A field robotics group studies how small machines cross ground that stops wheels: wet sand, snow, frozen soil and stream beds. It needs a screw-propelled rover to carry sensors there, driving forwards and sideways and turning on the spot. An overhead camera tracks it, so it carries a flat, level target. Two people lift it by hand. One drive must be exchangeable in the field without disturbing the others.

It is a mid-priced research tool: cost matters, but less than repair and reliable running. The maker is a small prototype builder with general machining, sheet-metal, welding, woodworking, printing and electronics facilities. Trade suppliers offer castings, mouldings, gears, finishing and standard components.

| Need | Target or limit |
|---|---|
| Volume | 2 a year |
| Payload | 5 kg of sensors |
| Speed without slip | at least 0.12 m/s forwards, 0.35 m/s sideways |
| Running time at rated load | at least 45 min |
| Supply, to suit the group's chargers | 25.9 V lithium-ion, at most 300 W at rated load |
| Length x width x height | at most 800 x 850 x 420 mm |
| Mass without payload | at most 30 kg |
| Lifting | 250 N on one handhold |
| Landing on a stone (2 g) | 300 N upward near the outer end of one screw |
| Water and grit | wades 150 mm deep |
| Air temperature | -10 to 30 °C |
| Tracking target | at least 500 mm square |
| Emergency stop | removes drive power; release must not restart it (ISO 13850) |
| Gaps at moving screws | at least 25 mm, to spare fingers |

---

**1. What the ground asks of each screw**

I plan on 26 kg plus 5 kg of payload. Over four screws that is 31 × 9.81 / 4 = 76 N each on average. Rolling sideways on rough ground is the hard case: the blades slide at their full 75 mm radius. With a friction of 0.6 this takes 76 × 0.6 × 0.075 = 3.4 N m. I allow 0.5 for seals and 0.2 for speeding up, so a screw needs 4.1 N m on average. Sensors at one end of the deck put their 49 N on one pair: 64 + 25 = 89 N each, and 4.7 N m. The structural cases are the 300 N stone and the 250 N lift.

**2. Four short screws, held from the middle**

Two long screws could go forwards and sideways, but they have no front and rear pair to work against each other for a turn on the spot. Four can do it. Each side has one right-hand and one left-hand screw in line, and the hands cross over between the sides. The axes are 600 mm apart.

A bearing at each outer end would lighten the mounts, but its bracket would plough into sand ahead of the nose. The screws therefore hang from the middle and their noses stay free. The price is a large moment at each mount.

**3. The motors go inside the screws**

Motors in line between the screws would add two 131 mm bodies to the 613 mm from tip to tip. That makes 875 mm, over the limit. Belts from the deck would run down through the spray and grit. A 42 mm gear motor fits inside an 80 mm drum, under a 100 mm screw core.

- The motor has a 100:1 planetary gearbox and gives 5 N m at 2.8 A. The driver's 4.5 A limit gives 5 × 4.5 / 2.8 = 8 N m.
- At 54 rpm, a 168 mm lead gives 54 × 0.168 / 60 = 0.15 m/s forwards. The 150 mm crest gives 0.42 m/s sideways.
- The gearbox carries torque only. Six pins in rubber bushes drive the cap, at 8 / 0.017 / 6 = 78 N each.
- A 6006 bearing takes thrust both ways. A thin 50 x 65 x 7 bearing floats 152 mm further out.

**4. Getting heat out and keeping water out**

At rated load a motor takes 67 W and delivers 28 W, so 39 W must leave through a closed drum. Paste joins the can to a ribbed aluminium sleeve whose ribs run 1 mm from the drum. I estimate a 42 K rise over one charge, or 72 °C in 30 °C air. The current limit starts to fall at 80 °C.

A V-ring keeps grit from a lip seal, with grease between them. Two O-rings close the drum, and a gland seals the motor lead inside the hollow axle.

**5. The load path to the deck**

- **Axle:** stainless 420, because a seal runs on it. At the root of its 30 mm journal, bored 22, the stone gives 300 × 204 / 1,884 = 32 MPa.
- **Leg:** 7075, 8 mm thick, with a 5 mm deep cable duct. At the ducted section the stone gives 300 × 229 / 540 = 127 MPa, against a yield of about 500. To spare fingers the leg holds the saddle 100 mm above the axis. Its length doesn't alter the stone's moment, but it gives the screw's thrust more leverage. At the current limit a stuck blade pushes with at most 8 × 2π / 0.168 = 299 N, which gives 299 × (75 + 90) / 540 = 91 MPa. Both together make 218 MPa.
- **Saddle:** a length of 6063 channel that spreads two legs into the deck. The legs stand 1 mm apart, so each is placed by its own dowels.
- **Deck:** one folded sheet of 5 mm 5052. A welded tube frame would resist twist better, but it adds joints and needs straightening. The sheet also gives the wings over the screws and the handles. Taking a handle's bar as 206 mm long, built in at its ends, 250 N gives 250 × 206 / 8 / 79 = 81 MPa.

**6. Screws that can be replaced**

The blades are PA12, printed from powder. Helical blades need no supports there, and a few of each hand a year can't pay for a mould. Each screw is a shell and a separate tip, since the nose takes the knocks. Two headless shoulder screws hold the tip, and the tip traps the shell. The blades run across the nose and end in a 64 mm chisel edge.

**7. Power, stop and electronics**

- A 25.9 V, 10 Ah pack holds 259 Wh. Four motors at 24 V and 2.8 A take 269 W, and the 5 V supply up to 15 W: 284 W before losses, or 55 minutes.
- The stop opens a relay and a transistor switch in series, and brakes the motors through a resistor. Only a separate start button restores power.
- Each motor has its own driver board with a hardware current limit. The computer stays on after a stop.
- The box is a bought ABS enclosure, drilled. The tracking target is a painted 510 mm plywood square on hook-and-loop pads above it. It sits 80 mm off the rover's middle, to free the stop button, and the handbook gives this offset for the camera's software.

**8. Cables that don't twist**

Each lead runs from the box over the deck, through the saddle and the duct, and into the fixed axle. No cable turns with the screw, so no slip ring is needed. The saddle's slot passes one lead's 18 mm connector while the other leg and lead stay in place.

**Making, at two rovers a year**

- Deck: laser, press brake, then milling. Its 5 mm lips are bent 16 long so that they reach the brake's die, then milled back.
- Saddles and legs: milled and anodised. Grommets: laser-cut EPDM.
- Axles, sleeves, plates, hubs, caps, drums and tip screws: turned, with holes drilled in jigs. No castings or dies.
- Shells and tips: powder printed, with the fitted holes reamed, then dyed.
- Tray and strap: laser-cut 5052; the strap is bent. Cradle: printed PETG. Target: laser-cut plywood, painted. Strap's pad: cut foam. Driver and power boards: FR4.
- Bought: gear motors, bearings, seals, bushes, pins, battery, computer, enclosure, stop station, switches, glands, connectors and screws.

**Assembly and service**

1. Fit gland, V-ring, bearing cap, bearing and circlip to the axle. Screw on the sleeve, which clamps the inner ring.
2. Join motor, face plate and hub. Feed the lead through, fix the motor, tighten the gland and inject the paste.
3. Fit the drum, then the drive cap. Its bushes find the tapered pins before the spigot reaches its close fit.
4. Slide on ring and shell, press in the shell's dowels, push on the tip, turn in the tip screws, then screw on the leg.
5. Screw the saddles to the deck, then the stop station and cable clips. Raise each module 14 mm outboard, move it in, lift it onto its dowels and bolt it. Press a grommet round each side's two leads.
6. Load and fit the box, lay the cables, test each direction and the stop, then close the lid and add the target.

To change a drive, prop the rover up so that the module can drop clear, unplug its lead (at the rear left, free it from its clip too), pull the grommet and undo four bolts through the wing's slot.

**Check against the brief**

| Target | Verdict |
|---|---|
| 2 a year | met: no dedicated moulds or dies |
| 5 kg payload | to be tested: 4.7 of 5 N m with the sensors at one end, at an assumed friction |
| Speeds | met at 24 V: 0.15 and 0.42 m/s without slip, against 0.12 and 0.35; near an empty pack to be tested |
| 45 min | met by calculation with a warm pack: 55 min before losses, and 52 min at the full 300 W; at -10 °C to be tested |
| 25.9 V, 300 W | not yet shown at rated load: 284 W leaves 16 W for losses in drivers, converter and relays, which must be added up before release. The drivers must also hold the motors to 24 V, as 4 × 2.8 × 25.9 + 15 = 305 W; with all four drives at the current limit, about 4 × 4.5 × 25.9 = 466 W for short times |
| Size | met: 700 x 750 x 393 mm, of 800 x 850 x 420 |
| 30 kg | first budget 23 kg, sum of pieces about 26 kg; to be weighed |
| 250 N lift | met by calculation: 81 MPa, yield 193 |
| 300 N stone | to be tested: deck estimated at 144 MPa, yield 193, with 5° of twist, for a stone 233 mm out. At the nose it is 144 × 306 / 233 = 189 MPa, which leaves almost nothing: the deck needs stiffening, as below |
| Wading, temperature | to be tested |
| Target 500 mm square | met: 510 mm |
| Emergency stop | circuit as asked, to be tested; the button lies clear of the target |
| 25 mm finger gaps | **missed** at one place: 2 mm between shell and leg, where the low starts of the blades also run within 25 mm of the leg; elsewhere at least 27.8 mm |
| Exchange of one drive | met as drawn: its own plug and four bolts, and 22 mm of slot for the 18 mm connector beside the other lead |
| Cost | not costed; a priced parts list is due before release |

Trade-offs, and what is still open:

- A blade's crest can press with 8 / 0.075 = 107 N. Legs 22 mm shorter would let it pass 10.6 mm from the saddle and 17.7 mm from the wing's lip, and nip a finger. With the saddle 100 mm above the axis, the nearest part, apart from the leg's face, is the leg's foot: its edge clears the rising blades by √(17² + 22²) = 27.8 mm. The lip clears them by √(53.6² + 98²) - 75 = 36.7 mm. Even so, lift only by the end handles, and free a screw only with the stop pressed.
- May the 2 mm between shell and leg stay? No finger fits in, and a wider gap would bare the V-ring. But just beside it the blades stand 1 mm above the core, and 5 mm at 25 mm from the leg, so they can drag a finger against it. They must start further out, or the leg needs a guard.
- The deck alone ties the two sides together, hence the twist. A stuck blade's thrust twists it too, with up to 299 × 0.227 = 68 N m against the stone's 300 × 0.233 = 70 N m. That makes about 144 × 68 / 70 = 140 MPa. Stone and thrust at once would make about 284 MPa, over the yield of 193, and bend the deck for good. The brief doesn't ask for both at once, but the risk stays open. A thicker deck, or a cross tube between the saddles, has to be worked out before release.
- There is no holding brake. On a 20° bank the rover may creep sideways, as its weight turns each screw with 31 × 9.81 × sin 20° × 0.075 / 4 = 1.95 N m. The brief sets no slope, so the handbook must keep the rover off banks and have two people carry it down to a stream. If it must stand on banks, the gear motors need holding brakes: please tell me.
- A 556 mm target over the rover's middle would cover the stop button and leave 67 mm of height for the hand. The 510 mm target, shifted 80 mm away from it, frees it for a palm from above: the edge lies at 255 - 80 = 175 mm, which is 57 mm from the button's middle at 232 mm. The price is on the other side, where the switches and the charge socket lie 255 + 80 - 120 = 215 mm in from the target's edge.
- Changing a lip seal means stripping the module.
- With a screw jammed, the driver's hottest diode is estimated at 136 °C, against 150 allowed; to be measured in 30 °C air.

To the buyer: the model that follows has the 2 mm gap between shell and leg. Its release waits for your answer on it, and for the changes named above to the blades or leg and to the deck.

design.py (build123d, millimetres) builds the pieces and their assembly, and ends with product, the parts list, where each made piece names the folder of its shop programs. Its other words: bodies: what moves as one, the first standing still; joins: how the copies of a body hold; joints: a tree, each at 0 in the pose drawn; rolls: how it runs on the floor; cables: drawn only; order: each copy with the way it comes from, and how far; show: about six seconds of the product at work; along: threaded on before the wire is fixed; carries: the load of its use; yearly: how many are made in a year; spec: the ratings, loads, sizes and flows of such a product; drives: what moves each axis; tools: tool points with their payload. Part 1 of 3:

FILE: design.py
"""Four-screw multi-terrain rover with its tracking marker. x runs along the screws, z is up; mm and degrees."""

import functools
import math

from build123d import *


UP = (Align.CENTER, Align.CENTER, Align.MIN)
DOWN = (Align.CENTER, Align.CENTER, Align.MAX)
QUADRANTS = [(1, 1), (1, -1), (-1, -1), (-1, 1)]
CLEAR = {3: 3.4, 4: 4.5, 5: 5.5, 6: 6.6}  # clearance holes
PITCH = {3: 0.5, 4: 0.7, 5: 0.8, 6: 1}
SUNK_HEAD = {3: 6.72, 4: 8.96, 6: 13.44}  # ISO 10642 heads
SINK = 0.4  # a countersunk head lies so far below its face
REAM_STOCK = 0.2  # a reamed hole is drilled so much smaller

# ---- The screws: two-start blades on a drum; lengths run outward from the rover's middle
TRACK = 600
BLADE_R = 75
CORE_R = 50
LEAD = 168
AXIS_Z = BLADE_R
SHELL_START, SPLIT, NOSE = 10, 178, 306
RUN_OUT = (22, 64)  # the blades rise from the drum between these, clear of the saddle
NOSE_BLADE_R, NOSE_CORE_R = 32, 4
BLADE_LEVEL = 212  # here the blades lie along the tip's screws
BLADE_ROOT, BLADE_CREST, BLADE_BLEND = 8.5, 0.075, 13  # across the axis: half width at the root, at the crest (of its radius), root fillet
SLIP = 0.4  # printed bores over the drum, on the diameter
SHELL_RING, SHELL_RING_GAP = 3, 2.6  # a soft O-ring behind the skirt presses the shell against the tip
TRIM_LINE, TRIM_DEPTH = [(77, 2), (54, 8), (49, 16)], 3  # along a blade and to its side: at the split its feather edge is cut back to a land of 1
DOWEL_D, DOWEL_L, DOWEL_R = 4, 20, 45  # tight in the shell's reamed holes
TIP_DOWEL_HOLE = 4.2  # takes the error in the pitch of the two dowels
TIP_SCREW_Z, TIP_HOLE = 233, 8  # two headless shoulder screws carry the tip in reamed holes, and a hexagon key backs them out
TIP_SCREW_PLAY, TIP_SCREW_TOP, TIP_SCREW_IN = 0.1, 9.5, 9.5  # off the shoulder; how far it stands out of the drive cap, and how far it goes in
TIP_THREAD, TIP_THREAD_DEPTH, TIP_SCREW_NECK, TIP_SEAT = 5, 11, (3.8, 1.5), 9  # a 90 deg cone leads the shoulder in, and seats in this countersink
TIP_SOCKET, TIP_SOCKET_PILOT = (4.05, 3.5), (4.1, 5)  # across and deep
TIP_STOP_D = 42  # a ledge outside this meets the drive cap's end when the holes are in line
SCREWS = {  # end, side, hand (1 is right), angle as it stands
    "front left": (1, 1, 1, 119),
    "front right": (1, -1, -1, 18),
    "rear right": (-1, -1, 1, 14),
    "rear left": (-1, 1, -1, 36),
}

# ---- Deck: one sheet with two wings and two end flanges; lengths down a slope run from the outside corner of its bend
DECK_Z = 230  # so high that saddles, feet and lips stay 25 mm off the blades, to spare fingers
DECK_X, DECK_Y = 296, 266
SHEET, BEND_R, BEND_K = 5, 7.5, 0.43
SLOPE = 30
EDGE_BREAK = 0.3  # outline and windows are broken so far on both faces; they are drawn square
CORNER = 8  # round relief where two bends meet
WING, WING_X = 104, 163
LIP, LIP_BENT = 5, 16  # it is bent long enough to lie on the brake's die, then milled back to clear the blades
LIP_LAND, LIP_BEVEL = (1, 2.5), 45  # in from the lip's outside; its outer edge is bevelled so steeply, the inner one parallel to the wing
FLANGE, FLANGE_Y, TAPER_FROM = 62, 68, 7
HAND_SLOT, HAND_SLOT_R = [(19, 103), (31, 103), (43, 64)], 6  # down the flange and to each side; the bar outside it is the handle
FLANGE_HOLE, FLANGE_HOLE_AT = 7, (127, 27)
WING_WINDOWS = [[(64, 16), (238, 16), (238, 29), (155, 84)], [(53, 25), (53, 84), (136, 84)]]
WING_SLOT_X, WING_SLOT_FROM, WING_SLOT_TO = 34, 11, 87
SLOT_FOOT_L, SLOT_FOOT_R, LIP_RIM = 36, 14, 6  # the slot's foot and the lower ticks reach into the bend, so they are milled after it; they leave this rim
UPPER_TICKS, LOWER_TICK, TICK_W = (107, 199), (107, 6), 4  # as narrow as the laser cuts in this gauge
DECK_WINDOWS = [[(20, 104), (122, 104), (243, 216), (20, 216)], [(143, 66), (254, 66), (254, 171)]]
END_WINDOW = (134, 254, 32)  # from, to, half width
STOP_LAND = (104, 196)  # one window gives way to the stop station
WINDOW_R = 6
EYE_HOLE, EYE_AT = 8.5, (276, 240)
SPARE_AT = (276, 116)

# ---- Saddle: a length of channel under each wing, and the two legs that hang from it
SADDLE_W, SADDLE_H, SADDLE_WALL = 90, 50, 8
SADDLE_FROM, SADDLE_SLOPE = -72, 94  # its inner end, from the screw's axis; the length of its slope
SADDLE_Z = DECK_Z - SHEET - SADDLE_H
SADDLE_RIDGE = DECK_Y - SHEET * math.tan(math.radians(SLOPE / 2)) - TRACK / 2
SADDLE_RELIEF = (4, 0.8)  # clears the inside of the bend
SADDLE_X = (SADDLE_W - SADDLE_WALL) / 2
SADDLE_SCREW_Y, WING_SCREWS, SADDLE_THREAD = 252, (24, 58), 11
CABLE_SLOT = (50, 22)  # each half passes a connector's nut while the other leg and its cable are in place
GROMMET_T, GROMMET_GRIP, GROMMET_SLIT = 10, 0.6, 1  # it fills the slot, so much larger a side, and stands on the legs' feet
LEG_GAP, LEG_LEAD_IN = 1, 1  # the two legs stand clear of each other, so that only its dowels place each
LEG_T, LEG_R, LEG_W, LEG_BLEND = 8, 48, 64, 10
LEG_TOP = SADDLE_Z - AXIS_Z
FOOT_L, FOOT_T, FOOT_FILLET = 32, 10, 2
FOOT_BOLTS, FOOT_DOWELS = [(-18, 13), (18, 13), (-18, 25), (18, 25)], [(-26, 19), (26, 19)]  # to each side and outward
PEG_L, PEG_IN, PEG_SEAT, PEG_HOLE = 12, 6, 3.98, 4.02  # short ISO 2338 m6 dowels: tight in one piece, sliding in the other
SADDLE_PEG_HOLE = 4.1  # takes the error in the pitch of a leg's two dowels
DUCT_W, DUCT_DEPTH, DUCT_CABLE = 17, 5, (1.3, 4)  # two cables cross in it

# ---- Inside a screw
EDGE = 0.5  # chamfer on turned ends
PILOT_D, AXLE_FLANGE_D, AXLE_FLANGE_Z, AXLE_PCD = 28, 60, 18, 46
AXLE_BORE, AXLE_MOUTH, AXLE_END, AXLE_END_PCD, AXLE_END_THREAD = 22, (25, 12), 54, 22, 7.5  # the bore takes a box spanner for the gland
MOTOR_GLAND, MOTOR_GLAND_Z, GLAND_PITCH = 12, 42, 1.5
SEAL_D, SEAL_OD, SEAL_W, SEAL_Z = 35, 50, 7, 19.5  # its seat opens inboard, so it is changed with the bearing in place
FIXED_D, FIXED_OD, FIXED_W, FIXED_Z = 30, 55, 13, 29  # bearing 6006
FLOAT_D, FLOAT_OD, FLOAT_W, FLOAT_Z = 50, 65, 7, 184  # bearing 6810
JOURNAL_PLAY, FLOAT_PLAY, SPIGOT_PLAY, SEAT_GRIP = 0.01, 0.02, 0.04, 0.02  # g6 journals, spigots, M7 seats
V_RING_BORE = 58  # sold at 54 and stretched onto the axle's flange; drawn part way
V_RING_FREE, V_RING_BENT = 11, 2  # VS-60: its back stands on the leg, and the bearing cap bends its lip back to the fitted width of 9 +/- 1
V_RING_BITE = 0.3  # the bent lip is drawn so far into its counterface
COUNTERFACE, FLANGE_ROOM = LEG_T + V_RING_FREE - V_RING_BENT, 62  # it reaches over the axle's flange; the room between V-ring and lip seal is packed with grease
CLIP_Z = FIXED_Z + FIXED_W
CLIP_T, CLIP_GROOVE, CLIP_SLOT, CLIP_B, CLIP_LUG, CLIP_GAP = 2, 58, 2.15, 5, 6.8, 8  # DIN 472 55 x 2
RING_D, RING_CORD, RING_SLOT, RING_Z = 68, 2, 2.7, (37.5, 192.8)
DRUM_D, DRUM_BORE, DRUM_FROM, DRUM_TO = 80, 70, 22, 211
DRUM_LAND, DRUM_LAND_L = 73, 10  # the screws' holes lie in a land that is wider than the O-ring
DRUM_SEAT, DRUM_SEAT_L, DRUM_LEAD_IN, SEAT_PLAY = 71, 28, 3, 0.1
DRUM_SCREWS, DRUM_SCREW_IN, RADIAL_THREAD = 6, 5.5, 6
SKIRT_D, SKIRT_BORE, SKIRT_FROM, CAP_FACE, CAP_WEB_D, CAP_END = 88, 76, 11, 19, 46, 49
SLEEVE_BORE, SLEEVE_NOSE, SLEEVE_SHOULDER, SLEEVE_FLOOR, SLEEVE_END, SLEEVE_HOLE = 42.5, 38, 51, 60, 210, 12
SLEEVE_COLLAR, JOURNAL_END, SLEEVE_GUIDE = 54, 193, 49.6  # beyond the journal the sleeve only guides the bearing
RIB_D, RIB_ROOT, RIB_T, RIB_PITCH, RIBS = 68, 49, 2, 6, 22  # they hand the motor's heat to the drum across 1 mm of air
PASTE_Z, PASTE_HOLE, PASTE_GROOVE = (88, 148), 3, 10  # heat paste goes in by one hole until it shows in the other
MOTOR_Z = 201
PLATE_D, PLATE_FLANGE_D, PLATE_END, PLATE_WEB, PLATE_RECESS, PLATE_HOLE, PLATE_SCREWS, PLATE_THREAD = 44, 49, 212, 7, 40, 22, 4, 6.5
HUB_D, HUB_BOSS_D, HUB_BOSS, HUB_FROM, HUB_TO = 46, 20, 205, 216, 226
PIN_PCD, PINS, PIN_D, PIN_L, PIN_NOSE = 34, 6, 6, 26, 4  # their noses find the bushes before spigot, journal or O-ring enters
PIN_IN, PIN_SEAT, PIN_VENT = 8, 5.98, 3
BUSH_D, BUSH_L, BUSH_MOUTH, BUSH_SEAT, BUSH_FUNNEL, PIN_ROOM = 12, 12, 1.5, 11.8, 14, (6.5, 18.5)
SET_SCREW, SET_SCREW_L = 4, 12  # on the key; it only keeps the hub from walking
NOSE_D, DRIVE_CONE, DRIVE_END, NOSE_CHAMFER = 60, (216, 226), 250, 5
DRIVE_RELIEF_D, DRIVE_ROOM_D, DRIVE_ROOM, DRIVE_POCKET_D, DRIVE_WALL = 60, 54, 214, 50, 227
CABLE_D = 7

# ---- Gear motor, 42 mm, 100:1, with encoder, thermistor and its own lead
MOTOR_D, CAN_D, GEAR_L, CAN_L, ENCODER_D, ENCODER_L, LEAD_OUTLET = 42, 41.8, 50, 67, 38, 14, (11, 6)
SHAFT_D, SHAFT_L = 12, 25
KEY_W, KEY_L, KEY_SEAT, KEYWAY = 4, 20, 2.5, 1.8  # DIN 6885 A 4 x 4 x 20: depth in the shaft and in the hub
BOSS_D, BOSS_H, MOTOR_PCD, MOTOR_THREAD = 25, 2.5, 32, 8
RATED, PEAK, RPM = 5, 8, 54  # N m at 2.8 A and at the driver's limit; 0.15 m/s forward and 0.42 m/s sideways
VOLTS, PEAK_AMPS = 25.9, 4.5
PAYLOAD = 5  # kg
LIFT, STONE = 250, 300  # N: a hand on one handle; half the laden weight at 2 g under one tip

# ---- Box, lid and marker; heights from the box's underside
SPACER_AF, SPACER_H, SPACER_STUDS = 10, 6, (6, 14)  # M5 studs: into the box, and through the deck
BOX_Z = DECK_Z + SPACER_H
BOX_L, BOX_W, BOX_H, BOX_R, BOX_WALL, BOX_RIM, RIM_OUT = 270, 240, 150, 14, 3, 122, 2
POST_AT, POST_R, POST_THREAD, LID_BORE, LID_SEAT = (124, 109), 9.5, 14, 8, 131
LID_RIBS = [(BOX_RIM, 7), (135, 8)]
TONGUE, GROOVE, GASKET_T = (2, 2), (3, 4.5), 3.8  # wide and high; the seal runs inside the corner screws; drawn free, in the middle of its gap
FEET_AT, FOOT_THREAD = (110, 80), 7.5
MARKER, MARKER_T, MARKER_Y = 510, 4, -80  # off the middle, so that a palm reaches the stop button from above
PAD, PAD_AT = (50, 25, 3), (85, 100)
BIG_GLAND_AT, SMALL_GLANDS_AT = (-10, 49), [(44, 24), (-46, 24)]
SWITCH_AT, SOCKET_AT, AERIAL_AT = (-85, 62), (-62, 94), (-13, 92)
START_AT = (-99, 94)
SOCKET_THREAD, AERIAL_THREAD, FITTING_THREAD, FITTING_NUT = 16, 6, 9, 3
SWITCH_THREAD, START_THREAD = 22, 19  # panel push buttons
SWITCH_SIZES = {SWITCH_THREAD: (25, 17, 3, 29, 5.5), START_THREAD: (22, 14.5, 2.5, 30, 4.75)}  # bezel, button, travel, depth, pitch of the tabs
SWITCH_THREAD_L, SWITCH_TAB, BUTTON_TOP, BUTTON_T = 15, 7, 3.5, 2.8
WALL_SEAL_T, WALL_SEAL_GAP = 1.2, 1  # a rubber ring under each fitting
SWITCH_BEZEL, START_BEZEL, SOCKET_FLANGE, AERIAL_FOOT = SWITCH_SIZES[SWITCH_THREAD][0], SWITCH_SIZES[START_THREAD][0], 22, 13
BUTTON_TRAVEL, START_TRAVEL = SWITCH_SIZES[SWITCH_THREAD][2], SWITCH_SIZES[START_THREAD][2]
GLANDS = {12: (8, 15, 21, 18, 5), 20: (9, 25, 27, 26, 6), 32: (10, 36, 35, 41, 7)}  # thread length, spanner, height, locknut's spanner and thickness
BUNDLE = [(3.8, -2.2), (0, 4.4), (-3.8, -2.2)]  # three cables: to the left, up

# ---- In the box
TRAY, TRAY_T, TRAY_UP, TRAY_SCREW_AT = (250, 216), 2, 11, (32, 96)
TRAY_Z = BOX_Z + TRAY_UP
STANDOFF_D, STANDOFF_L, CLINCH_D = 4.2, 10, 5.4
BOARD_Z = TRAY_Z + STANDOFF_L
BOARD_T, BOARD_HOLE, BOARD_EDGE, BOARD_R = 1.6, 3.2, 4, 2
DRIVER, POWER, COMPUTER, IMU = (66, 50), (74, 96), (56, 85), (28, 20)
DRIVERS_AT = [(83, -77, 180), (83, -23, 180), (-83, -23, 0), (-83, -77, 0)]  # in the order of SCREWS
POWER_AT, COMPUTER_AT, IMU_AT = (83, 51, 0), (-83, 52, 0), (10, -96, 0)
COMPUTER_HOLE, COMPUTER_HOLES = 2.75, [(x, y) for x in (-24.5, 24.5) for y in (-39, 19)]  # the 85 x 56 format: M2.5 on 58 x 49
IMU_HOLES = [(-10, 0), (10, 0)]
DRIVER_PLUGS = {"power": (-3, 19), "motor": (26, 0), "bus in": (-28.5, 7), "bus out": (-28.5, -7)}
POWER_PLUGS = {"battery": (-14, 42), "switch": (-31, 32), "charge": (-31, 20.5), "stop": (-31, 8), "start": (-31, -2), "status": (-31, -11), "computer": (-31, -31),
               "front left": (28.5, -36), "front right": (28.5, -27), "rear right": (28.5, -18), "rear left": (28.5, -9)}
COMPUTER_PLUGS = {"power": (24, -28), "bus": (0, -38), "imu": (24, -14), "status": (24, -4), "aerial": (-22, -28)}
PLUG_H = 10
BATTERY, BATTERY_Y = (80, 140, 72), 10
CRADLE_WALL, CRADLE_H, CRADLE_PLAY = 3, 20, 0.5
STRAP_W, STRAP_T, STRAP_R, STRAP_SPAN, STRAP_FOOT, STRAP_HOLE_Y = 30, 2, 2, 148, 16, 86
FOAM, FOAM_GAP = (28, 120, 5), 3.5
STRAP_H = BATTERY[2] + FOAM_GAP + STRAP_T

# ---- Stop station and cable clips on the deck
STOP_A, STOP_H, STOP_WALL, STOP_SEAM, STOP_ARCH, STOP_ENTRY = 68, 53, 2.5, 28, 14, 16
STOP_FIX, STOP_THREAD = (15, 20), 6.5  # blind inserts, outside the sealed room
STOP_COLLAR, STOP_HEAD, STOP_RISE, STOP_TRAVEL = (29.5, 11), (32, 23), 39, 5
STOP_AT = (68, 232, DECK_Z)
BAND_T, BAND_GAP = 1.4, 0.2
P_BORE, P_WIDTH, P_REACH, P_HOLE = 16, 12, 16, 5.3
LYING_Z = DECK_Z + BAND_T + P_BORE / 2
BUNDLE_X, BUNDLE_CLIP_Y = 175, 49
JOINER_AT, JOINER_L, JOINER_NUT, JOINER_GRIP = (104, -232), 76, (18, 16), 17  # in-line connectors in the near screws' cables
FAR_JOINERS = [(160, 126, 180), (192, 135, 0)]  # and in the far ones', with the way that each clip's foot points


# ---- Outlines of the turned pieces, as (diameter, z) from the inboard end outward
AXLE_OUT = [(PILOT_D - SPIGOT_PLAY - 2 * EDGE, DUCT_DEPTH), (PILOT_D - SPIGOT_PLAY, DUCT_DEPTH + EDGE), (PILOT_D - SPIGOT_PLAY, LEG_T - 0.4), (PILOT_D + 0.8, LEG_T),
            (AXLE_FLANGE_D - 2 * EDGE, LEG_T), (AXLE_FLANGE_D, LEG_T + EDGE), (AXLE_FLANGE_D, AXLE_FLANGE_Z - 1), (AXLE_FLANGE_D - 2, AXLE_FLANGE_Z),
            (SEAL_D + 2 * EDGE, AXLE_FLANGE_Z), (SEAL_D, AXLE_FLANGE_Z + EDGE), (SEAL_D, FIXED_Z - 1.5), (SEAL_D - 2 * EDGE, FIXED_Z), (FIXED_D + 2 * EDGE, FIXED_Z),
            (FIXED_D - JOURNAL_PLAY, FIXED_Z + EDGE), (FIXED_D - JOURNAL_PLAY, AXLE_END - EDGE), (FIXED_D - JOURNAL_PLAY - 2 * EDGE, AXLE_END)]
AXLE_IN = [(AXLE_MOUTH[0], DUCT_DEPTH), (AXLE_BORE, AXLE_MOUTH[1]), (AXLE_BORE, MOTOR_GLAND_Z - EDGE), (AXLE_BORE - 2 * EDGE, MOTOR_GLAND_Z),
           (MOTOR_GLAND, MOTOR_GLAND_Z), (MOTOR_GLAND, AXLE_END - EDGE), (MOTOR_GLAND + 2 * EDGE, AXLE_END)]
SPIGOT_D, SEAL_SPIGOT_D = DRUM_LAND - SPIGOT_PLAY, DRUM_SEAT - SEAT_PLAY
RIBS_END = SLEEVE_SHOULDER + (RIBS - 1) * RIB_PITCH + RIB_T
GROOVES_Z = [SLEEVE_SHOULDER + RIB_T + k * RIB_PITCH for k in range(RIBS - 1)]
PASTE_HOLE_Z = GROOVES_Z[PASTE_GROOVE] + (RIB_PITCH - RIB_T) / 2
BEARING_CAP_OUT = [(SKIRT_D - 2 * EDGE, SKIRT_FROM), (SKIRT_D, SKIRT_FROM + EDGE), (SKIRT_D, DRUM_FROM - EDGE), (SKIRT_D - 2 * EDGE, DRUM_FROM),
                   (SPIGOT_D, DRUM_FROM), (SPIGOT_D, DRUM_FROM + DRUM_LAND_L - 1), (SEAL_SPIGOT_D, DRUM_FROM + DRUM_LAND_L), (SEAL_SPIGOT_D, CAP_END - 2),
                   (SEAL_SPIGOT_D - 1.5, CAP_END)]
BEARING_CAP_IN = [(SKIRT_BORE + 2 * EDGE, SKIRT_FROM), (SKIRT_BORE, SKIRT_FROM + EDGE), (SKIRT_BORE, COUNTERFACE), (FLANGE_ROOM + 2 * EDGE, COUNTERFACE),
                  (FLANGE_ROOM, COUNTERFACE + EDGE), (FLANGE_ROOM, CAP_FACE), (SEAL_OD + 0.7, CAP_FACE), (SEAL_OD, CAP_FACE + 1),
                  (SEAL_OD, SEAL_Z + SEAL_W), (CAP_WEB_D, SEAL_Z + SEAL_W), (CAP_WEB_D, FIXED_Z - EDGE), (SEAL_OD, FIXED_Z), (FIXED_OD - SEAT_GRIP, FIXED_Z),
                  (FIXED_OD - SEAT_GRIP, CAP_END - EDGE), (FIXED_OD + 2 * EDGE, CAP_END)]
SLEEVE_OUT = [(SLEEVE_NOSE - 2 * EDGE, CLIP_Z), (SLEEVE_NOSE, CLIP_Z + EDGE), (SLEEVE_NOSE, SLEEVE_SHOULDER), (RIB_D - 2 * EDGE, SLEEVE_SHOULDER),
              (RIB_D, SLEEVE_SHOULDER + EDGE), (RIB_D, RIBS_END - EDGE), (RIB_D - 2 * EDGE, RIBS_END), (SLEEVE_COLLAR, RIBS_END), (SLEEVE_COLLAR, FLOAT_Z - 1),
              (SLEEVE_COLLAR - 2 * EDGE, FLOAT_Z - EDGE), (FLOAT_D - FLOAT_PLAY, FLOAT_Z - EDGE), (FLOAT_D - FLOAT_PLAY, JOURNAL_END - 1), (SLEEVE_GUIDE, JOURNAL_END),
              (SLEEVE_GUIDE, SLEEVE_END - EDGE), (SLEEVE_GUIDE - 2 * EDGE, SLEEVE_END)]
SLEEVE_IN = [(FIXED_D + 2 * EDGE, CLIP_Z), (FIXED_D, CLIP_Z + EDGE), (FIXED_D, AXLE_END + EDGE), (SLEEVE_HOLE, AXLE_END + EDGE), (SLEEVE_HOLE, SLEEVE_FLOOR),
             (SLEEVE_BORE, SLEEVE_FLOOR), (SLEEVE_BORE, MOTOR_Z - 1), (PLATE_D, MOTOR_Z - 1), (PLATE_D, SLEEVE_END - EDGE), (PLATE_D + 2 * EDGE, SLEEVE_END)]
PLATE_OUT = [(PLATE_D - SPIGOT_PLAY - 2 * EDGE, MOTOR_Z), (PLATE_D - SPIGOT_PLAY, MOTOR_Z + EDGE), (PLATE_D - SPIGOT_PLAY, SLEEVE_END),
             (PLATE_FLANGE_D, SLEEVE_END), (PLATE_FLANGE_D, PLATE_END - EDGE), (PLATE_FLANGE_D - 2 * EDGE, PLATE_END)]
PLATE_IN = [(BOSS_D + 0.1 + 2 * EDGE, MOTOR_Z), (BOSS_D + 0.1, MOTOR_Z + EDGE), (BOSS_D + 0.1, MOTOR_Z + BOSS_H + EDGE), (PLATE_HOLE, MOTOR_Z + BOSS_H + EDGE),
            (PLATE_HOLE, MOTOR_Z + PLATE_WEB), (PLATE_RECESS, MOTOR_Z + PLATE_WEB), (PLATE_RECESS, PLATE_END)]
HUB_OUT = [(HUB_BOSS_D - 2 * EDGE, HUB_BOSS), (HUB_BOSS_D, HUB_BOSS + EDGE), (HUB_BOSS_D, HUB_FROM), (HUB_D - 2 * EDGE, HUB_FROM), (HUB_D, HUB_FROM + EDGE),
           (HUB_D, HUB_TO - EDGE), (HUB_D - 2 * EDGE, HUB_TO)]
HUB_IN = [(SHAFT_D + 2 * EDGE, HUB_BOSS), (SHAFT_D, HUB_BOSS + EDGE), (SHAFT_D, HUB_TO)]
DRUM_OUT = [(DRUM_D - 2 * EDGE, DRUM_FROM), (DRUM_D, DRUM_FROM + EDGE), (DRUM_D, DRUM_TO - EDGE), (DRUM_D - 2 * EDGE, DRUM_TO)]
DRUM_MOUTH = [(DRUM_LAND + 1.5, 0), (DRUM_LAND, 1.5), (DRUM_LAND, DRUM_LAND_L + EDGE), (DRUM_SEAT, DRUM_LAND_L + EDGE + DRUM_LEAD_IN), (DRUM_SEAT, DRUM_SEAT_L),
              (DRUM_BORE, DRUM_SEAT_L + EDGE)]
DRUM_IN = [(d, DRUM_FROM + z) for d, z in DRUM_MOUTH] + [(d, DRUM_TO - z) for d, z in DRUM_MOUTH[::-1]]
DRIVE_CAP_OUT = [(SEAL_SPIGOT_D - 1.5, FLOAT_Z), (SEAL_SPIGOT_D, FLOAT_Z + 2), (SEAL_SPIGOT_D, DRUM_TO - DRUM_LAND_L), (SPIGOT_D, DRUM_TO - DRUM_LAND_L + 1),
                 (SPIGOT_D, DRUM_TO), (DRUM_D - 2 * EDGE, DRUM_TO), (DRUM_D, DRUM_TO + EDGE), (DRUM_D, DRIVE_CONE[0]), (NOSE_D, DRIVE_CONE[1]),
                 (NOSE_D, DRIVE_END - NOSE_CHAMFER), (NOSE_D - 2 * NOSE_CHAMFER, DRIVE_END)]
DRIVE_CAP_IN = [(FLOAT_OD + 2 * EDGE, FLOAT_Z), (FLOAT_OD - SEAT_GRIP, FLOAT_Z + EDGE), (FLOAT_OD - SEAT_GRIP, FLOAT_Z + FLOAT_W), (DRIVE_RELIEF_D, FLOAT_Z + FLOAT_W),
                (DRIVE_RELIEF_D, FLOAT_Z + FLOAT_W + 1), (DRIVE_ROOM_D, FLOAT_Z + FLOAT_W + 4), (DRIVE_ROOM_D, DRIVE_ROOM),
                (DRIVE_POCKET_D, DRIVE_ROOM + 2), (DRIVE_POCKET_D, DRIVE_WALL), (0, DRIVE_WALL), (0, DRIVE_END)]
DRUM_SCREW_Z = (DRUM_FROM + DRUM_SCREW_IN, DRUM_TO - DRUM_SCREW_IN)
PLATE_SCREW_Z = MOTOR_Z + PLATE_WEB / 2
SET_SCREW_Z = (HUB_FROM + HUB_TO) / 2
KEY_AT = Location((SHAFT_D / 2 - KEY_SEAT, 0, HUB_BOSS - MOTOR_Z + KEY_L / 2), (0, 90, 0))
TIP_SHOULDER_D, TIP_CONE_END = TIP_HOLE - TIP_SCREW_PLAY, (TIP_THREAD - TIP_SEAT) / 2
TIP_SCREW_OUT = [(TIP_THREAD - 2 * EDGE, -TIP_SCREW_IN), (TIP_THREAD, EDGE - TIP_SCREW_IN), (TIP_THREAD, TIP_CONE_END), (TIP_SHOULDER_D, (TIP_SHOULDER_D - TIP_SEAT) / 2),
                 (TIP_SHOULDER_D, TIP_SCREW_TOP - EDGE), (TIP_SHOULDER_D - 2 * EDGE, TIP_SCREW_TOP)]


# ---- Patterns: each place has its z axis pointing out of the hole
def corners(x, y):
    return [(i * x, j * y) for i, j in QUADRANTS]


def circle_of(pcd, z, inboard=False, count=4):
    return [Rot(0, 0, 360 * (k + 0.5) / count) * Location((pcd / 2, 0, z), (180 * inboard, 0, 0)) for k in range(count)]


def radial(d, z, count):
    return [Rot(0, 0, 360 * k / count) * Location((d / 2, 0, z), (0, 90, 0)) for k in range(count)]


def board_holes(size):
    return corners(size[0] / 2 - BOARD_EDGE, size[1] / 2 - BOARD_EDGE)


def on_tray(at, z=0):
    return Location((at[0], at[1], z), (0, 0, at[2]))


def on_wall(at):
    """A place on the box's cable wall, in the box's own frame."""
    return Location((at[0], -BOX_W / 2, at[1]), (90, 0, 0))


FOOT_HOLES, FOOT_PEGS = ([Location((x, LEG_TOP, z), (-90, 0, 0)) for x, z in places] for places in (FOOT_BOLTS, FOOT_DOWELS))
SADDLE_BOLTS = [(s * (LEG_GAP / 2 + z), y) for s in (1, -1) for y, z in FOOT_BOLTS]
SADDLE_PEGS = [Location((s * (LEG_GAP / 2 + z), y, 0), (180, 0, 0)) for s in (1, -1) for y, z in FOOT_DOWELS]
SADDLE_CABLES = [(s * (LEG_GAP / 2 - DUCT_CABLE[0]), s * DUCT_CABLE[1]) for s in (1, -1)]
SLOT_HALF = (CABLE_SLOT[0] - CABLE_SLOT[1]) / 2  # to the centre of each end
AXLE_PEG = Pos(AXLE_END_PCD / 2, 0, AXLE_END)
TIP_SEATS = radial(NOSE_D, TIP_SCREW_Z, 2)
SLEEVE_PEG = AXLE_PEG * Location((0, 0, EDGE), (180, 0, 0))
SADDLE_TOP_HOLES = [Location((s * SADDLE_X, SADDLE_SCREW_Y - TRACK / 2, SADDLE_H)) for s in (1, -1)]
SADDLE_SLOPE_HOLES = [Location((s * SADDLE_X, DECK_Y - TRACK / 2, SADDLE_H + SHEET), (-SLOPE, 0, 0)) * Pos(0, w, -SHEET) for s in (1, -1) for w in WING_SCREWS]
STANDOFFS = [(on_tray(at) * Pos(*p)).position for at, holes in
             [*[(d, board_holes(DRIVER)) for d in DRIVERS_AT], (POWER_AT, board_holes(POWER)), (IMU_AT, IMU_HOLES)] for p in holes]
COMPUTER_STANDOFFS = [(on_tray(COMPUTER_AT) * Pos(*p)).position for p in COMPUTER_HOLES]
STRAP_HOLES = [(0, s * STRAP_HOLE_Y) for s in (-1, 1)]
JOINERS = [Location((x, y, DECK_Z), (0, 0, turn)) for x, y, turn in [*[(s * JOINER_AT[0], JOINER_AT[1], -90) for s in (1, -1)], *FAR_JOINERS]]
JOINER_SIDES = (1, -1, 1, 1)  # on which half each is gripped
CLIPS = [*[j * Pos(0, s * JOINER_GRIP) for j, s in zip(JOINERS, JOINER_SIDES)], *[Location((BUNDLE_X, s * BUNDLE_CLIP_Y, DECK_Z)) for s in (-1, 1)]]
CLIP_SCREWS = [c * Pos(P_REACH, 0) for c in CLIPS]
STOP_SCREWS = [(STOP_AT[0] + x, STOP_AT[1] + y) for x, y in corners(*STOP_FIX)]
DECK_SINK = Pos(SADDLE_X, SADDLE_SCREW_Y, SHEET)  # this saddle screw lies flush under the stop station


def turned(outside, inside):
    """The half section between an outside and an inside outline."""
    with BuildSketch(Plane.XZ) as section:
        with BuildLine():
            Polyline([(d / 2, z) for d, z in outside + inside[::-1]], close=True)
        make_face()
    return section.sketch


def ring(bore, outside, z0, z1):
    return turned([(outside, z0), (outside, z1)], [(bore, z0), (bore, z1)])


def sunk_hole(size, depth):
    """A countersunk clearance hole that goes down from z = 0."""
    mouth = SUNK_HEAD[size] + 2 * SINK
    with BuildPart() as hole:
        revolve(turned([(CLEAR[size], -depth), (CLEAR[size], (CLEAR[size] - mouth) / 2), (mouth + 2 * EDGE, EDGE)], [(0, -depth), (0, EDGE)]), Axis.Z)
    return hole.part


def led_in_hole(d, depth):
    """A hole that goes down from z = 0, with a chamfer at its mouth."""
    with BuildPart() as hole:
        revolve(turned([(d, -depth), (d, -EDGE), (d + 2 * EDGE, 0)], [(0, -depth), (0, 0)]), Axis.Z)
    return hole.part


def countersink(d):
    """A 90 deg cone that is d across at z = 0."""
    with BuildPart() as cone:
        revolve(turned([(0, -d / 2), (d + 2 * EDGE, EDGE)], [(0, EDGE)]), Axis.Z)
    return cone.part


def drill_point(d, depth):
    """The cone that a drill leaves at the floor of a hole."""
    with BuildPart() as point:
        revolve(turned([(0, -depth - 0.3 * d), (d, -depth)], [(0, -depth)]), Axis.Z)
    return point.part


def tap_drill_depth(size, depth):
    return depth + 2 * PITCH[size]


def tapped_hole(size, depth):
    """A blind thread that goes down from z = 0, and the tap drill's hole beyond it."""
    core, floor = size - PITCH[size], tap_drill_depth(size, depth)
    with BuildPart() as hole:
        revolve(turned([(0, -floor - 0.3 * core), (core, -floor), (core, -depth), (size, -depth), (size, 0)], [(0, 0)]), Axis.Z)
    return hole.part


def rounded_polygon(points, radius):
    with BuildSketch() as window:
        with BuildLine():
            Polyline(points, close=True)
        make_face()
        fillet(window.vertices(), radius)
    return window.sketch


# ---- Deck
def setback(angle, radius=BEND_R, thickness=SHEET):
    return (radius + thickness) * math.tan(math.radians(angle / 2))


def allowance(angle):
    return math.radians(angle) * (BEND_R + BEND_K * SHEET)


FLAT_X, FLAT_Y = DECK_X - setback(SLOPE), DECK_Y - setback(SLOPE)
WING_FLAT, LIP_FLAT = WING - setback(SLOPE) - setback(90 - SLOPE), LIP_BENT - setback(90 - SLOPE)
LIP_BEND = FLAT_Y + allowance(SLOPE) + WING_FLAT
LIP_FROM = LIP_BEND + allowance(90 - SLOPE)
LIP_Y, LIP_Z = DECK_Y + WING * math.cos(math.radians(SLOPE)), SHEET - WING * math.sin(math.radians(SLOPE)) - LIP  # its outside and its edge
LOWER_TICKS = corners(LOWER_TICK[0], LIP_Y - LIP_RIM - LOWER_TICK[1] / 2)


def on_wing(w):
    return FLAT_Y + allowance(SLOPE) - setback(SLOPE) + w


def on_flange(w):
    return FLAT_X + allowance(SLOPE) - setback(SLOPE) + w


@functools.cache
def deck_blank():
    """The deck in the flat: one quarter, mirrored twice, then the holes that only one side has."""
    with BuildSketch() as quarter:
        with BuildLine():
            Polyline((0, 0), (on_flange(FLANGE), 0), (on_flange(FLANGE), FLANGE_Y), (on_flange(TAPER_FROM), FLAT_Y - CORNER), (FLAT_X - CORNER, FLAT_Y - CORNER),
                     (FLAT_X - CORNER, on_wing(TAPER_FROM)), (WING_X, LIP_BEND), (WING_X, LIP_FROM + LIP_FLAT), (0, LIP_FROM + LIP_FLAT), close=True)
        make_face()
        fillet(quarter.vertices().sort_by_distance((on_flange(FLANGE), FLANGE_Y, 0))[0], 40)
        fillet(quarter.vertices().sort_by_distance((FLAT_X - CORNER, FLAT_Y - CORNER, 0))[0], CORNER)
        fillet([quarter.vertices().sort_by_distance(p)[0] for p in
                ((WING_X, LIP_FROM + LIP_FLAT, 0), (on_flange(TAPER_FROM), FLAT_Y - CORNER, 0), (FLAT_X - CORNER, on_wing(TAPER_FROM), 0))], 3)
        for points in DECK_WINDOWS:
            add(rounded_polygon(points, WINDOW_R), mode=Mode.SUBTRACT)
        for points in WING_WINDOWS:
            add(rounded_polygon([(x, on_wing(w)) for x, w in points], WINDOW_R - 1), mode=Mode.SUBTRACT)
        with Locations(*[(x, FLAT_Y + allowance(SLOPE) / 2) for x in UPPER_TICKS]):  # sighting slots across the bends
            SlotOverall(allowance(SLOPE) + 2 * TICK_W, TICK_W, rotation=90, mode=Mode.SUBTRACT)
        for d, places in ((EYE_HOLE, [EYE_AT]), (FLANGE_HOLE, [(on_flange(FLANGE_HOLE_AT[1]), FLANGE_HOLE_AT[0])]), (CLEAR[5], [FEET_AT, SPARE_AT]),
                          (CLEAR[4], [(SADDLE_X, SADDLE_SCREW_Y), *[(SADDLE_X, on_wing(w)) for w in WING_SCREWS]])):
            with Locations(*places):
                Circle(d / 2, mode=Mode.SUBTRACT)
    with BuildSketch() as slot:  # over the saddle's bolts and the cables' way down
        with Locations((0, on_wing(WING_SLOT_FROM))):
            RectangleRounded(2 * WING_SLOT_X, WING_SLOT_TO - WING_SLOT_FROM, WINDOW_R, align=(Align.CENTER, Align.MIN))
    hand_slot = rounded_polygon([(on_flange(w), -y) for w, y in HAND_SLOT] + [(on_flange(w), y) for w, y in HAND_SLOT[::-1]], HAND_SLOT_R)
    *window, (inner, outer) = DECK_WINDOWS[0]
    stop_window = rounded_polygon([*window, (STOP_LAND[0] + outer - STOP_LAND[1], outer), STOP_LAND, (inner, STOP_LAND[1])], WINDOW_R)
    with BuildSketch() as blank:
        add(quarter.sketch)
        mirror(about=Plane.YZ)
        mirror(about=Plane.XZ)
        add(rounded_polygon(DECK_WINDOWS[0], WINDOW_R))
        add(stop_window, mode=Mode.SUBTRACT)
        with PolarLocations(0, 2):
            add(slot.sketch, mode=Mode.SUBTRACT)
            add(hand_slot, mode=Mode.SUBTRACT)
            with Locations(((END_WINDOW[0] + END_WINDOW[1]) / 2, 0)):
                RectangleRounded(END_WINDOW[1] - END_WINDOW[0], 2 * END_WINDOW[2], WINDOW_R, mode=Mode.SUBTRACT)
        with Locations(*[(p.position.X, p.position.Y) for p in CLIP_SCREWS]):
            Circle(CLEAR[5] / 2, mode=Mode.SUBTRACT)
        with Locations(*STOP_SCREWS):
            Circle(CLEAR[4] / 2, mode=Mode.SUBTRACT)
    return blank.sketch


def folded(blank, y, legs):
    """What lies beyond y in the blank, bent down leg by leg: (angle, flat length)."""
    def band(y0, length):
        return (blank & Pos(0, y0 + length / 2) * Face.make_rect(4 * DECK_X, length)).faces()

    place, solids = Pos(0, y), []
    for angle, length in legs:
        for box in (face.bounding_box() for face in band(y, allowance(angle))):
            cut = Pos(box.center().X, 0, SHEET / 2) * Face.make_rect(box.size.X, SHEET, Plane.XZ)
            solids.append(place * Solid.revolve(cut, angle, Axis((0, 0, -BEND_R), (-1, 0, 0))))
        place, y = place * Pos(0, 0, -BEND_R) * Rot(-angle, 0, 0) * Pos(0, 0, BEND_R), y + allowance(angle)
        solids += [place * Pos(0, -y) * Solid.extrude(face, (0, 0, SHEET)) for face in band(y, length)]
        place, y = place * Pos(0, length), y + length
    return solids


def lip_trim():
    """What is milled off the two lips, seen along x."""
    outer, inner = (Vector(LIP_Y - d, LIP_Z) for d in LIP_LAND)
    outside, inside = outer + Vector(SHEET, 0).rotate(Axis.Z, LIP_BEVEL), inner + Vector(-SHEET, 0).rotate(Axis.Z, -SLOPE)
    with BuildSketch(Plane.YZ) as trim:
        Polygon(outside, outer, inner, inside, (inside.X, LIP_Z - LIP_BENT), (outside.X, LIP_Z - LIP_BENT), align=None)
        mirror(about=Plane.YZ)
    return trim.sketch


def slot_feet():
    """The lower end of each wing's slot, seen from above."""
    with BuildSketch() as feet:
        with Locations(*[(0, s * (LIP_Y - LIP_RIM - SLOT_FOOT_L / 2)) for s in (1, -1)]):
            RectangleRounded(2 * WING_SLOT_X, SLOT_FOOT_L, SLOT_FOOT_R)
    return feet.sketch


def make_deck():
    blank = deck_blank()
    top = blank & Face.make_rect(2 * FLAT_X, 2 * FLAT_Y)
    wing = folded(blank, FLAT_Y, [(SLOPE, WING_FLAT), (90 - SLOPE, LIP_FLAT)])
    flange = folded(Rot(0, 0, 90) * blank, FLAT_X, [(SLOPE, FLANGE)])
    with BuildPart() as deck:
        extrude(top.faces()[0], SHEET, dir=(0, 0, 1))
        with PolarLocations(0, 2):
            add(wing)
        with PolarLocations(0, 2, start_angle=90):
            add(flange)
        extrude(lip_trim(), DECK_X, both=True, mode=Mode.SUBTRACT)
        with BuildSketch():
            add(slot_feet())
            with Locations(*LOWER_TICKS):
                SlotOverall(LOWER_TICK[1], TICK_W, rotation=90)
        extrude(amount=LIP_Z, mode=Mode.SUBTRACT)
        with Locations(DECK_SINK):
            add(sunk_hole(4, SHEET), mode=Mode.SUBTRACT)
    return deck.part


def make_saddle():
    toe = Vector(SADDLE_RIDGE, SADDLE_H) + Vector(SADDLE_SLOPE, 0).rotate(Axis.Z, -SLOPE)
    with BuildPart() as saddle:
        with BuildSketch(Plane.YZ):
            Polygon((SADDLE_FROM, 0), (toe.X - toe.Y * math.tan(math.radians(SLOPE)), 0), (toe.X, toe.Y), (SADDLE_RIDGE, SADDLE_H), (SADDLE_FROM, SADDLE_H), align=None)
        extrude(amount=SADDLE_W / 2, both=True)
        with Locations((0, 0, SADDLE_WALL)):
            Box(SADDLE_W - 2 * SADDLE_WALL, 4 * SADDLE_W, SADDLE_H, align=UP, mode=Mode.SUBTRACT)
        with Locations((0, SADDLE_RIDGE, SADDLE_H - SADDLE_RELIEF[1])):
            Box(SADDLE_W, 2 * SADDLE_RELIEF[0], SADDLE_H, align=UP, mode=Mode.SUBTRACT)
        with BuildSketch():
            SlotOverall(*CABLE_SLOT)
        extrude(amount=SADDLE_WALL, mode=Mode.SUBTRACT)
        chamfer(saddle.faces().filter_by(Plane.XY).sort_by(Axis.Z)[1].inner_wires()[0].edges(), EDGE)
        with Locations(*SADDLE_BOLTS):
            Hole(CLEAR[6] / 2)
        with Locations(*SADDLE_PEGS):
            add(led_in_hole(SADDLE_PEG_HOLE, SADDLE_WALL), mode=Mode.SUBTRACT)
        with Locations(*SADDLE_TOP_HOLES, *SADDLE_SLOPE_HOLES):
            add(tapped_hole(4, SADDLE_THREAD), mode=Mode.SUBTRACT)
    return saddle.part


def grommet_blank():
    """It opens at its slit to go round the two cables, and the slot squeezes it shut."""
    with BuildSketch() as blank:
        SlotOverall(*[size + 2 * GROMMET_GRIP for size in CABLE_SLOT])
        SlotCenterPoint((0, 0), SADDLE_CABLES[0], CABLE_D, mode=Mode.SUBTRACT)
        with Locations(SADDLE_CABLES[0]):
            Rectangle(GROMMET_SLIT, CABLE_SLOT[1], align=(Align.CENTER, Align.MIN), mode=Mode.SUBTRACT)
    return blank.sketch


def make_grommet():
    with BuildPart() as grommet:
        extrude(grommet_blank(), GROMMET_T)
    return grommet.part


def leg_outline():
    with BuildSketch() as outline:
        Circle(LEG_R)
        Rectangle(LEG_W, LEG_TOP, align=(Align.CENTER, Align.MIN))
        fillet(outline.vertices().group_by(Axis.Y)[-2], LEG_BLEND)
        fillet(outline.vertices().group_by(Axis.Y)[-1], FOOT_FILLET)
    return outline.sketch


def make_leg():
    with BuildPart() as leg:
        extrude(leg_outline(), FOOT_L)
        with BuildSketch(Plane.YZ) as step:
            with Locations((LEG_TOP - FOOT_T, LEG_T)):
                Rectangle(4 * LEG_R, FOOT_L, align=(Align.MAX, Align.MIN))
            fillet(step.vertices(), FOOT_FILLET)
        extrude(amount=LEG_R + 1, both=True, mode=Mode.SUBTRACT)
        with Locations((0, 0, LEG_T)):
            add(led_in_hole(PILOT_D, LEG_T), mode=Mode.SUBTRACT)
        with BuildSketch(Plane.XZ):  # half of the cable duct, with its edges broken
            side = [(DUCT_W / 2 + EDGE, 0), (DUCT_W / 2, EDGE), (DUCT_W / 2, DUCT_DEPTH)]
            Polygon(*side, *[(-x, z) for x, z in side[::-1]], align=None)
        extrude(amount=-LEG_TOP, mode=Mode.SUBTRACT)
        with BuildSketch(Plane.YZ):  # lead-in at the foot's heel
            Polygon((LEG_TOP - LEG_LEAD_IN, 0), (LEG_TOP, 0), (LEG_TOP, LEG_LEAD_IN), align=None)
        extrude(amount=LEG_R, both=True, mode=Mode.SUBTRACT)
        with Locations(*circle_of(AXLE_PCD, 0, inboard=True)):
            add(sunk_hole(6, LEG_T), mode=Mode.SUBTRACT)
        with Locations(*FOOT_HOLES):
            Cylinder(3, FOOT_T, align=DOWN, mode=Mode.SUBTRACT)  # M6
        with Locations(*FOOT_PEGS):
            add(led_in_hole(PEG_SEAT, PEG_IN + EDGE), mode=Mode.SUBTRACT)
    return leg.part


# ---- Turned pieces of a screw
def make_axle():
    with BuildPart() as axle:
        revolve(turned(AXLE_OUT, AXLE_IN), Axis.Z)
        with Locations(*circle_of(AXLE_PCD, LEG_T, inboard=True)):
            Cylinder(3, AXLE_FLANGE_Z - LEG_T, align=DOWN, mode=Mode.SUBTRACT)  # M6
        with Locations(*circle_of(AXLE_END_PCD, AXLE_END)):
            add(tapped_hole(4, AXLE_END_THREAD), mode=Mode.SUBTRACT)
        with Locations(AXLE_PEG):
            add(led_in_hole(PEG_SEAT, PEG_IN + EDGE), mode=Mode.SUBTRACT)
    return axle.part


def make_bearing_cap():
    with BuildPart() as cap:
        revolve(turned(BEARING_CAP_OUT, BEARING_CAP_IN), Axis.Z)
        revolve(ring(RING_D, DRUM_D, RING_Z[0], RING_Z[0] + RING_SLOT), Axis.Z, mode=Mode.SUBTRACT)  # O-ring groove
        revolve(ring(SEAL_OD, CLIP_GROOVE, CLIP_Z, CLIP_Z + CLIP_SLOT), Axis.Z, mode=Mode.SUBTRACT)  # DIN 472 groove
        with Locations(*radial(SPIGOT_D, DRUM_SCREW_Z[0], DRUM_SCREWS)):
            add(tapped_hole(3, RADIAL_THREAD), mode=Mode.SUBTRACT)
    return cap.part


def make_motor_sleeve():
    with BuildPart() as sleeve:
        revolve(turned(SLEEVE_OUT, SLEEVE_IN), Axis.Z)
        for z in GROOVES_Z:
            revolve(ring(RIB_ROOT, DRUM_BORE, z, z + RIB_PITCH - RIB_T), Axis.Z, mode=Mode.SUBTRACT)
        with Locations(*circle_of(AXLE_END_PCD, SLEEVE_FLOOR)):
            Cylinder(CLEAR[4] / 2, SLEEVE_FLOOR - AXLE_END, align=DOWN, mode=Mode.SUBTRACT)
        with Locations(SLEEVE_PEG):
            add(led_in_hole(PEG_HOLE, SLEEVE_FLOOR - AXLE_END - EDGE), mode=Mode.SUBTRACT)
        with Locations(*radial(RIB_ROOT, PASTE_HOLE_Z, 2)):
            Cylinder(PASTE_HOLE / 2, RIB_ROOT - CAN_D, mode=Mode.SUBTRACT)
        with Locations(*radial(SLEEVE_GUIDE, PLATE_SCREW_Z, PLATE_SCREWS)):
            add(sunk_hole(3, 4), mode=Mode.SUBTRACT)
    return sleeve.part


def make_face_plate():
    with BuildPart() as plate:
        revolve(turned(PLATE_OUT, PLATE_IN), Axis.Z)
        with Locations(*circle_of(MOTOR_PCD, MOTOR_Z + PLATE_WEB)):  # the 42 mm gear motor's face
            Cylinder(CLEAR[4] / 2, PLATE_WEB, align=DOWN, mode=Mode.SUBTRACT)
        with Locations(*radial(PLATE_D, PLATE_SCREW_Z, PLATE_SCREWS)):
            add(tapped_hole(3, PLATE_THREAD), mode=Mode.SUBTRACT)
    return plate.part


def make_drive_hub():
    with BuildPart() as hub:
        revolve(turned(HUB_OUT, HUB_IN), Axis.Z)
        with Locations((0, 0, HUB_BOSS)):  # DIN 6885 keyway
            Box(SHAFT_D / 2 + KEYWAY, KEY_W, HUB_TO - HUB_BOSS, align=(Align.MIN, Align.CENTER, Align.MIN), mode=Mode.SUBTRACT)
        with Locations(*circle_of(PIN_PCD, HUB_TO, count=PINS)):
            add(led_in_hole(PIN_SEAT, PIN_IN), mode=Mode.SUBTRACT)  # reamed tight for m6 pins
            add(drill_point(PIN_SEAT - REAM_STOCK, PIN_IN), mode=Mode.SUBTRACT)
            Cylinder(PIN_VENT / 2, HUB_TO - HUB_FROM, align=DOWN, mode=Mode.SUBTRACT)
        with Locations(*radial(HUB_D, SET_SCREW_Z, 1)):
            Cylinder(SET_SCREW / 2, HUB_D / 2, align=DOWN, mode=Mode.SUBTRACT)  # tapped
    return hub.part


def make_drum():
    with BuildPart() as drum:
        revolve(turned(DRUM_OUT, DRUM_IN), Axis.Z)
        with Locations(*[p for z in DRUM_SCREW_Z for p in radial(DRUM_D, z, DRUM_SCREWS)]):
            add(sunk_hole(3, 5), mode=Mode.SUBTRACT)
    return drum.part

def bush_hole():
    """A funnel, the bush's seat and room for the pin's nose, going down from z = 0."""
    (d, depth), floor = PIN_ROOM, BUSH_MOUTH + BUSH_L
    with BuildPart() as hole:
        revolve(turned([(0, -depth - 0.3 * d), (d, -depth), (d, -floor - 0.3 * (BUSH_SEAT - d)), (BUSH_SEAT, -floor), (BUSH_SEAT, (BUSH_SEAT - BUSH_FUNNEL) / 2),
                        (BUSH_FUNNEL, 0)], [(0, 0)]), Axis.Z)
    return hole.part


def make_drive_cap():
    with BuildPart() as cap:
        revolve(turned(DRIVE_CAP_OUT, DRIVE_CAP_IN), Axis.Z)
        revolve(ring(RING_D, DRUM_D, RING_Z[1], RING_Z[1] + RING_SLOT), Axis.Z, mode=Mode.SUBTRACT)  # O-ring groove
        with Locations(*radial(SPIGOT_D, DRUM_SCREW_Z[1], DRUM_SCREWS)):
            add(tapped_hole(3, RADIAL_THREAD), mode=Mode.SUBTRACT)
        with Locations(*circle_of(PIN_PCD, DRIVE_WALL, inboard=True, count=PINS)):
            add(bush_hole(), mode=Mode.SUBTRACT)
        with Locations(*TIP_SEATS):
            add(tapped_hole(TIP_THREAD, TIP_THREAD_DEPTH), mode=Mode.SUBTRACT)
            add(countersink(TIP_SEAT), mode=Mode.SUBTRACT)
    return cap.part


def make_tip_screw():
    """z = 0 is the mouth of its seat."""
    with BuildPart() as screw:
        revolve(turned(TIP_SCREW_OUT, [(0, -TIP_SCREW_IN), (0, TIP_SCREW_TOP)]), Axis.Z)
        revolve(ring(TIP_SCREW_NECK[0], TIP_HOLE, TIP_CONE_END - TIP_SCREW_NECK[1], TIP_CONE_END), Axis.Z, mode=Mode.SUBTRACT)  # the thread's relief
        with Locations((0, 0, TIP_SCREW_TOP)):
            Cylinder(TIP_SOCKET_PILOT[0] / 2, TIP_SOCKET_PILOT[1], align=DOWN, mode=Mode.SUBTRACT)
            add(drill_point(*TIP_SOCKET_PILOT), mode=Mode.SUBTRACT)
            add(hexagon(TIP_SOCKET[0], -TIP_SOCKET[1], TIP_SOCKET[1]), mode=Mode.SUBTRACT)
    return screw.part


# ---- Printed pieces of a screw
def screw_radii(z):
    """Radius of the core and of the blades' crest."""
    rise = min(max((z - RUN_OUT[0]) / (RUN_OUT[1] - RUN_OUT[0]), 0), 1)
    taper = max(z - SPLIT, 0) / (NOSE - SPLIT)
    low = CORE_R + 1
    crest = low + (BLADE_R - low) * rise * rise * (3 - 2 * rise) - (BLADE_R - NOSE_BLADE_R) * taper ** 1.5
    return CORE_R - (CORE_R - NOSE_CORE_R) * taper ** 2, crest


def blade_plane(z, hand):
    """Across the screw at z, with x along the blades."""
    return Location((0, 0, z), (0, 0, hand * 360 * (z - BLADE_LEVEL) / LEAD))


def screw_section(z, hand):
    """The cut across the screw at z: the core with two blades, each blended in at its root."""
    core, crest = screw_radii(z)
    top = math.asin(BLADE_CREST)
    root = math.atan(BLADE_ROOT / math.hypot(core, 0.6 * BLADE_ROOT))
    blend = min(root + BLADE_BLEND / core, 1.35)

    def polar(r, a, half):
        return Vector(half * r * math.cos(a), half * r * math.sin(a))

    def flank(side, half):
        lead_in = 0.7 * (blend - root)
        return [polar(crest, side * top, half), polar(core + 0.1 * (crest - core), side * root, half),
                polar(core / math.cos(lead_in), side * (blend - lead_in), half), polar(core, side * blend, half)]

    edges = []
    for half in (1, -1):
        edges += [Edge.make_bezier(*flank(-1, half)[::-1]), Edge.make_three_point_arc(*[polar(crest, a, half) for a in (-top, 0, top)]),
                  Edge.make_bezier(*flank(1, half)), Edge.make_three_point_arc(*[polar(core, a, half) for a in (blend, math.pi / 2, math.pi - blend)])]
    return blade_plane(z, hand) * Face(Wire(edges))


def screw_sections(z0, z1, hand, step=4):
    return [screw_section(z, hand) for z in range(z0, z1 + 1, step)]


def blade_trim(hand, side):
    """The thin edge of both blades at the split, on one side of them."""
    points = [*TRIM_LINE, (TRIM_LINE[0][0], TRIM_LINE[-1][1])]
    with BuildSketch(blade_plane(SPLIT, hand)) as trim:
        with PolarLocations(0, 2):
            Polygon(*[(x, side * y) for x, y in points], align=None)
    return trim.sketch


DOWELS = [Location((0, s * DOWEL_R, SPLIT)) for s in (-1, 1)]
TIP_DOWELS = [p * Rot(180, 0, 0) for p in DOWELS]
TIP_HOLES, TIP_HOLE_DEPTH = radial(2 * CORE_R, TIP_SCREW_Z, 2), CORE_R - NOSE_D / 2 + 2


def screw_shell(hand):
    sections = screw_sections(SHELL_START, SPLIT, hand)
    shoulder = DRUM_FROM + SHELL_RING_GAP
    bore = [(SKIRT_D + 2 * SLIP, SHELL_START), (SKIRT_D + 2 * SLIP, shoulder), (DRUM_D + SLIP + 2 * EDGE, shoulder), (DRUM_D + SLIP, shoulder + EDGE), (DRUM_D + SLIP, SPLIT)]
    with BuildPart() as shell:
        loft(sections)
        extrude(blade_trim(hand, hand), TRIM_DEPTH, both=True, mode=Mode.SUBTRACT)
        revolve(turned(bore, [(0, SHELL_START), (0, SPLIT)]), Axis.Z, mode=Mode.SUBTRACT)
        with Locations(*DOWELS):
            Cylinder(DOWEL_D / 2, DOWEL_L / 2, align=DOWN, mode=Mode.SUBTRACT)
    return shell.part


def screw_tip(hand):
    sections = screw_sections(SPLIT, NOSE, hand)
    corner = NOSE_CHAMFER - SLIP
    room = [(DRUM_D + SLIP + 2, SPLIT), (DRUM_D + SLIP, SPLIT + 1), (DRUM_D + SLIP, DRIVE_CONE[0] + SLIP), (NOSE_D + SLIP, DRIVE_CONE[1] + SLIP),
            (NOSE_D + SLIP, DRIVE_END - corner), (NOSE_D + SLIP - 2 * corner, DRIVE_END), (TIP_STOP_D, DRIVE_END),
            (0, DRIVE_END + TIP_STOP_D / 2)]  # beyond the stop a cone closes the room and keeps the wall even
    with BuildPart() as tip:
        loft(sections)
        extrude(blade_trim(hand, -hand), TRIM_DEPTH, both=True, mode=Mode.SUBTRACT)
        revolve(turned(room, [(0, SPLIT)]), Axis.Z, mode=Mode.SUBTRACT)
        with Locations(*TIP_DOWELS):
            Cylinder(TIP_DOWEL_HOLE / 2, DOWEL_L / 2 + EDGE, align=DOWN, mode=Mode.SUBTRACT)
        with Locations(*TIP_HOLES):
            Cylinder(TIP_HOLE / 2, TIP_HOLE_DEPTH, align=DOWN, mode=Mode.SUBTRACT)
    return tip.part


def make_right_hand_shell():
    return screw_shell(1)


def make_left_hand_shell():
    return screw_shell(-1)


def make_right_hand_tip():
    return screw_tip(1)


def make_left_hand_tip():
    return screw_tip(-1)


# ---- Made pieces in and on the box
def tray_blank():
    with BuildSketch() as blank:
        Rectangle(*TRAY)
        with Locations(*corners(*POST_AT)):  # round the box's corner posts
            Circle(POST_R + 1, mode=Mode.SUBTRACT)
        fillet(blank.vertices(), 2)
        for d, places in ((CLEAR[4], corners(*TRAY_SCREW_AT)), (STANDOFF_D, STANDOFFS + COMPUTER_STANDOFFS), (CLINCH_D, [(x, y + BATTERY_Y) for x, y in STRAP_HOLES])):
            with Locations(*places):
                Circle(d / 2, mode=Mode.SUBTRACT)
    return blank.sketch


def make_tray():
    with BuildPart() as tray:
        extrude(tray_blank(), TRAY_T)
    return tray.part


def make_battery_cradle():
    pocket = (BATTERY[0] + 2 * CRADLE_PLAY, BATTERY[1] + 2 * CRADLE_PLAY)
    with BuildPart() as cradle:
        with BuildSketch():
            RectangleRounded(pocket[0] + 2 * CRADLE_WALL, pocket[1] + 2 * CRADLE_WALL, 2 * CRADLE_WALL)
        extrude(amount=CRADLE_H)
        with BuildSketch():  # ears under the strap's feet
            RectangleRounded(STRAP_W, STRAP_SPAN + 2 * (STRAP_T + STRAP_FOOT), CRADLE_WALL)
        extrude(amount=CRADLE_WALL)
        with BuildSketch(Plane.XY.offset(CRADLE_WALL)):
            RectangleRounded(*pocket, CRADLE_WALL)
        extrude(amount=CRADLE_H, mode=Mode.SUBTRACT)
        with Locations(*STRAP_HOLES):
            Hole(CLEAR[4] / 2)
    return cradle.part


def make_battery_strap():
    y, foot = STRAP_SPAN / 2 + STRAP_T / 2, STRAP_SPAN / 2 + STRAP_T + STRAP_FOOT
    low, high = STRAP_T / 2, STRAP_H - STRAP_T / 2
    with BuildPart() as strap:
        with BuildLine(Plane.YZ) as path:
            FilletPolyline((-foot, low), (-y, low), (-y, high), (y, high), (y, low), (foot, low), radius=STRAP_R + STRAP_T / 2)
        with BuildSketch(Plane.XZ.offset(foot)):
            Rectangle(STRAP_W, STRAP_T, align=(Align.CENTER, Align.MIN))
        sweep(path=path.line)
        with Locations(*STRAP_HOLES):
            Hole(CLEAR[4] / 2)
    return strap.part


def pad_blank():
    with BuildSketch() as blank:
        RectangleRounded(FOAM[0], FOAM[1], 3)
    return blank.sketch


def make_battery_pad():
    with BuildPart() as pad:
        extrude(pad_blank(), FOAM[2])
    return pad.part
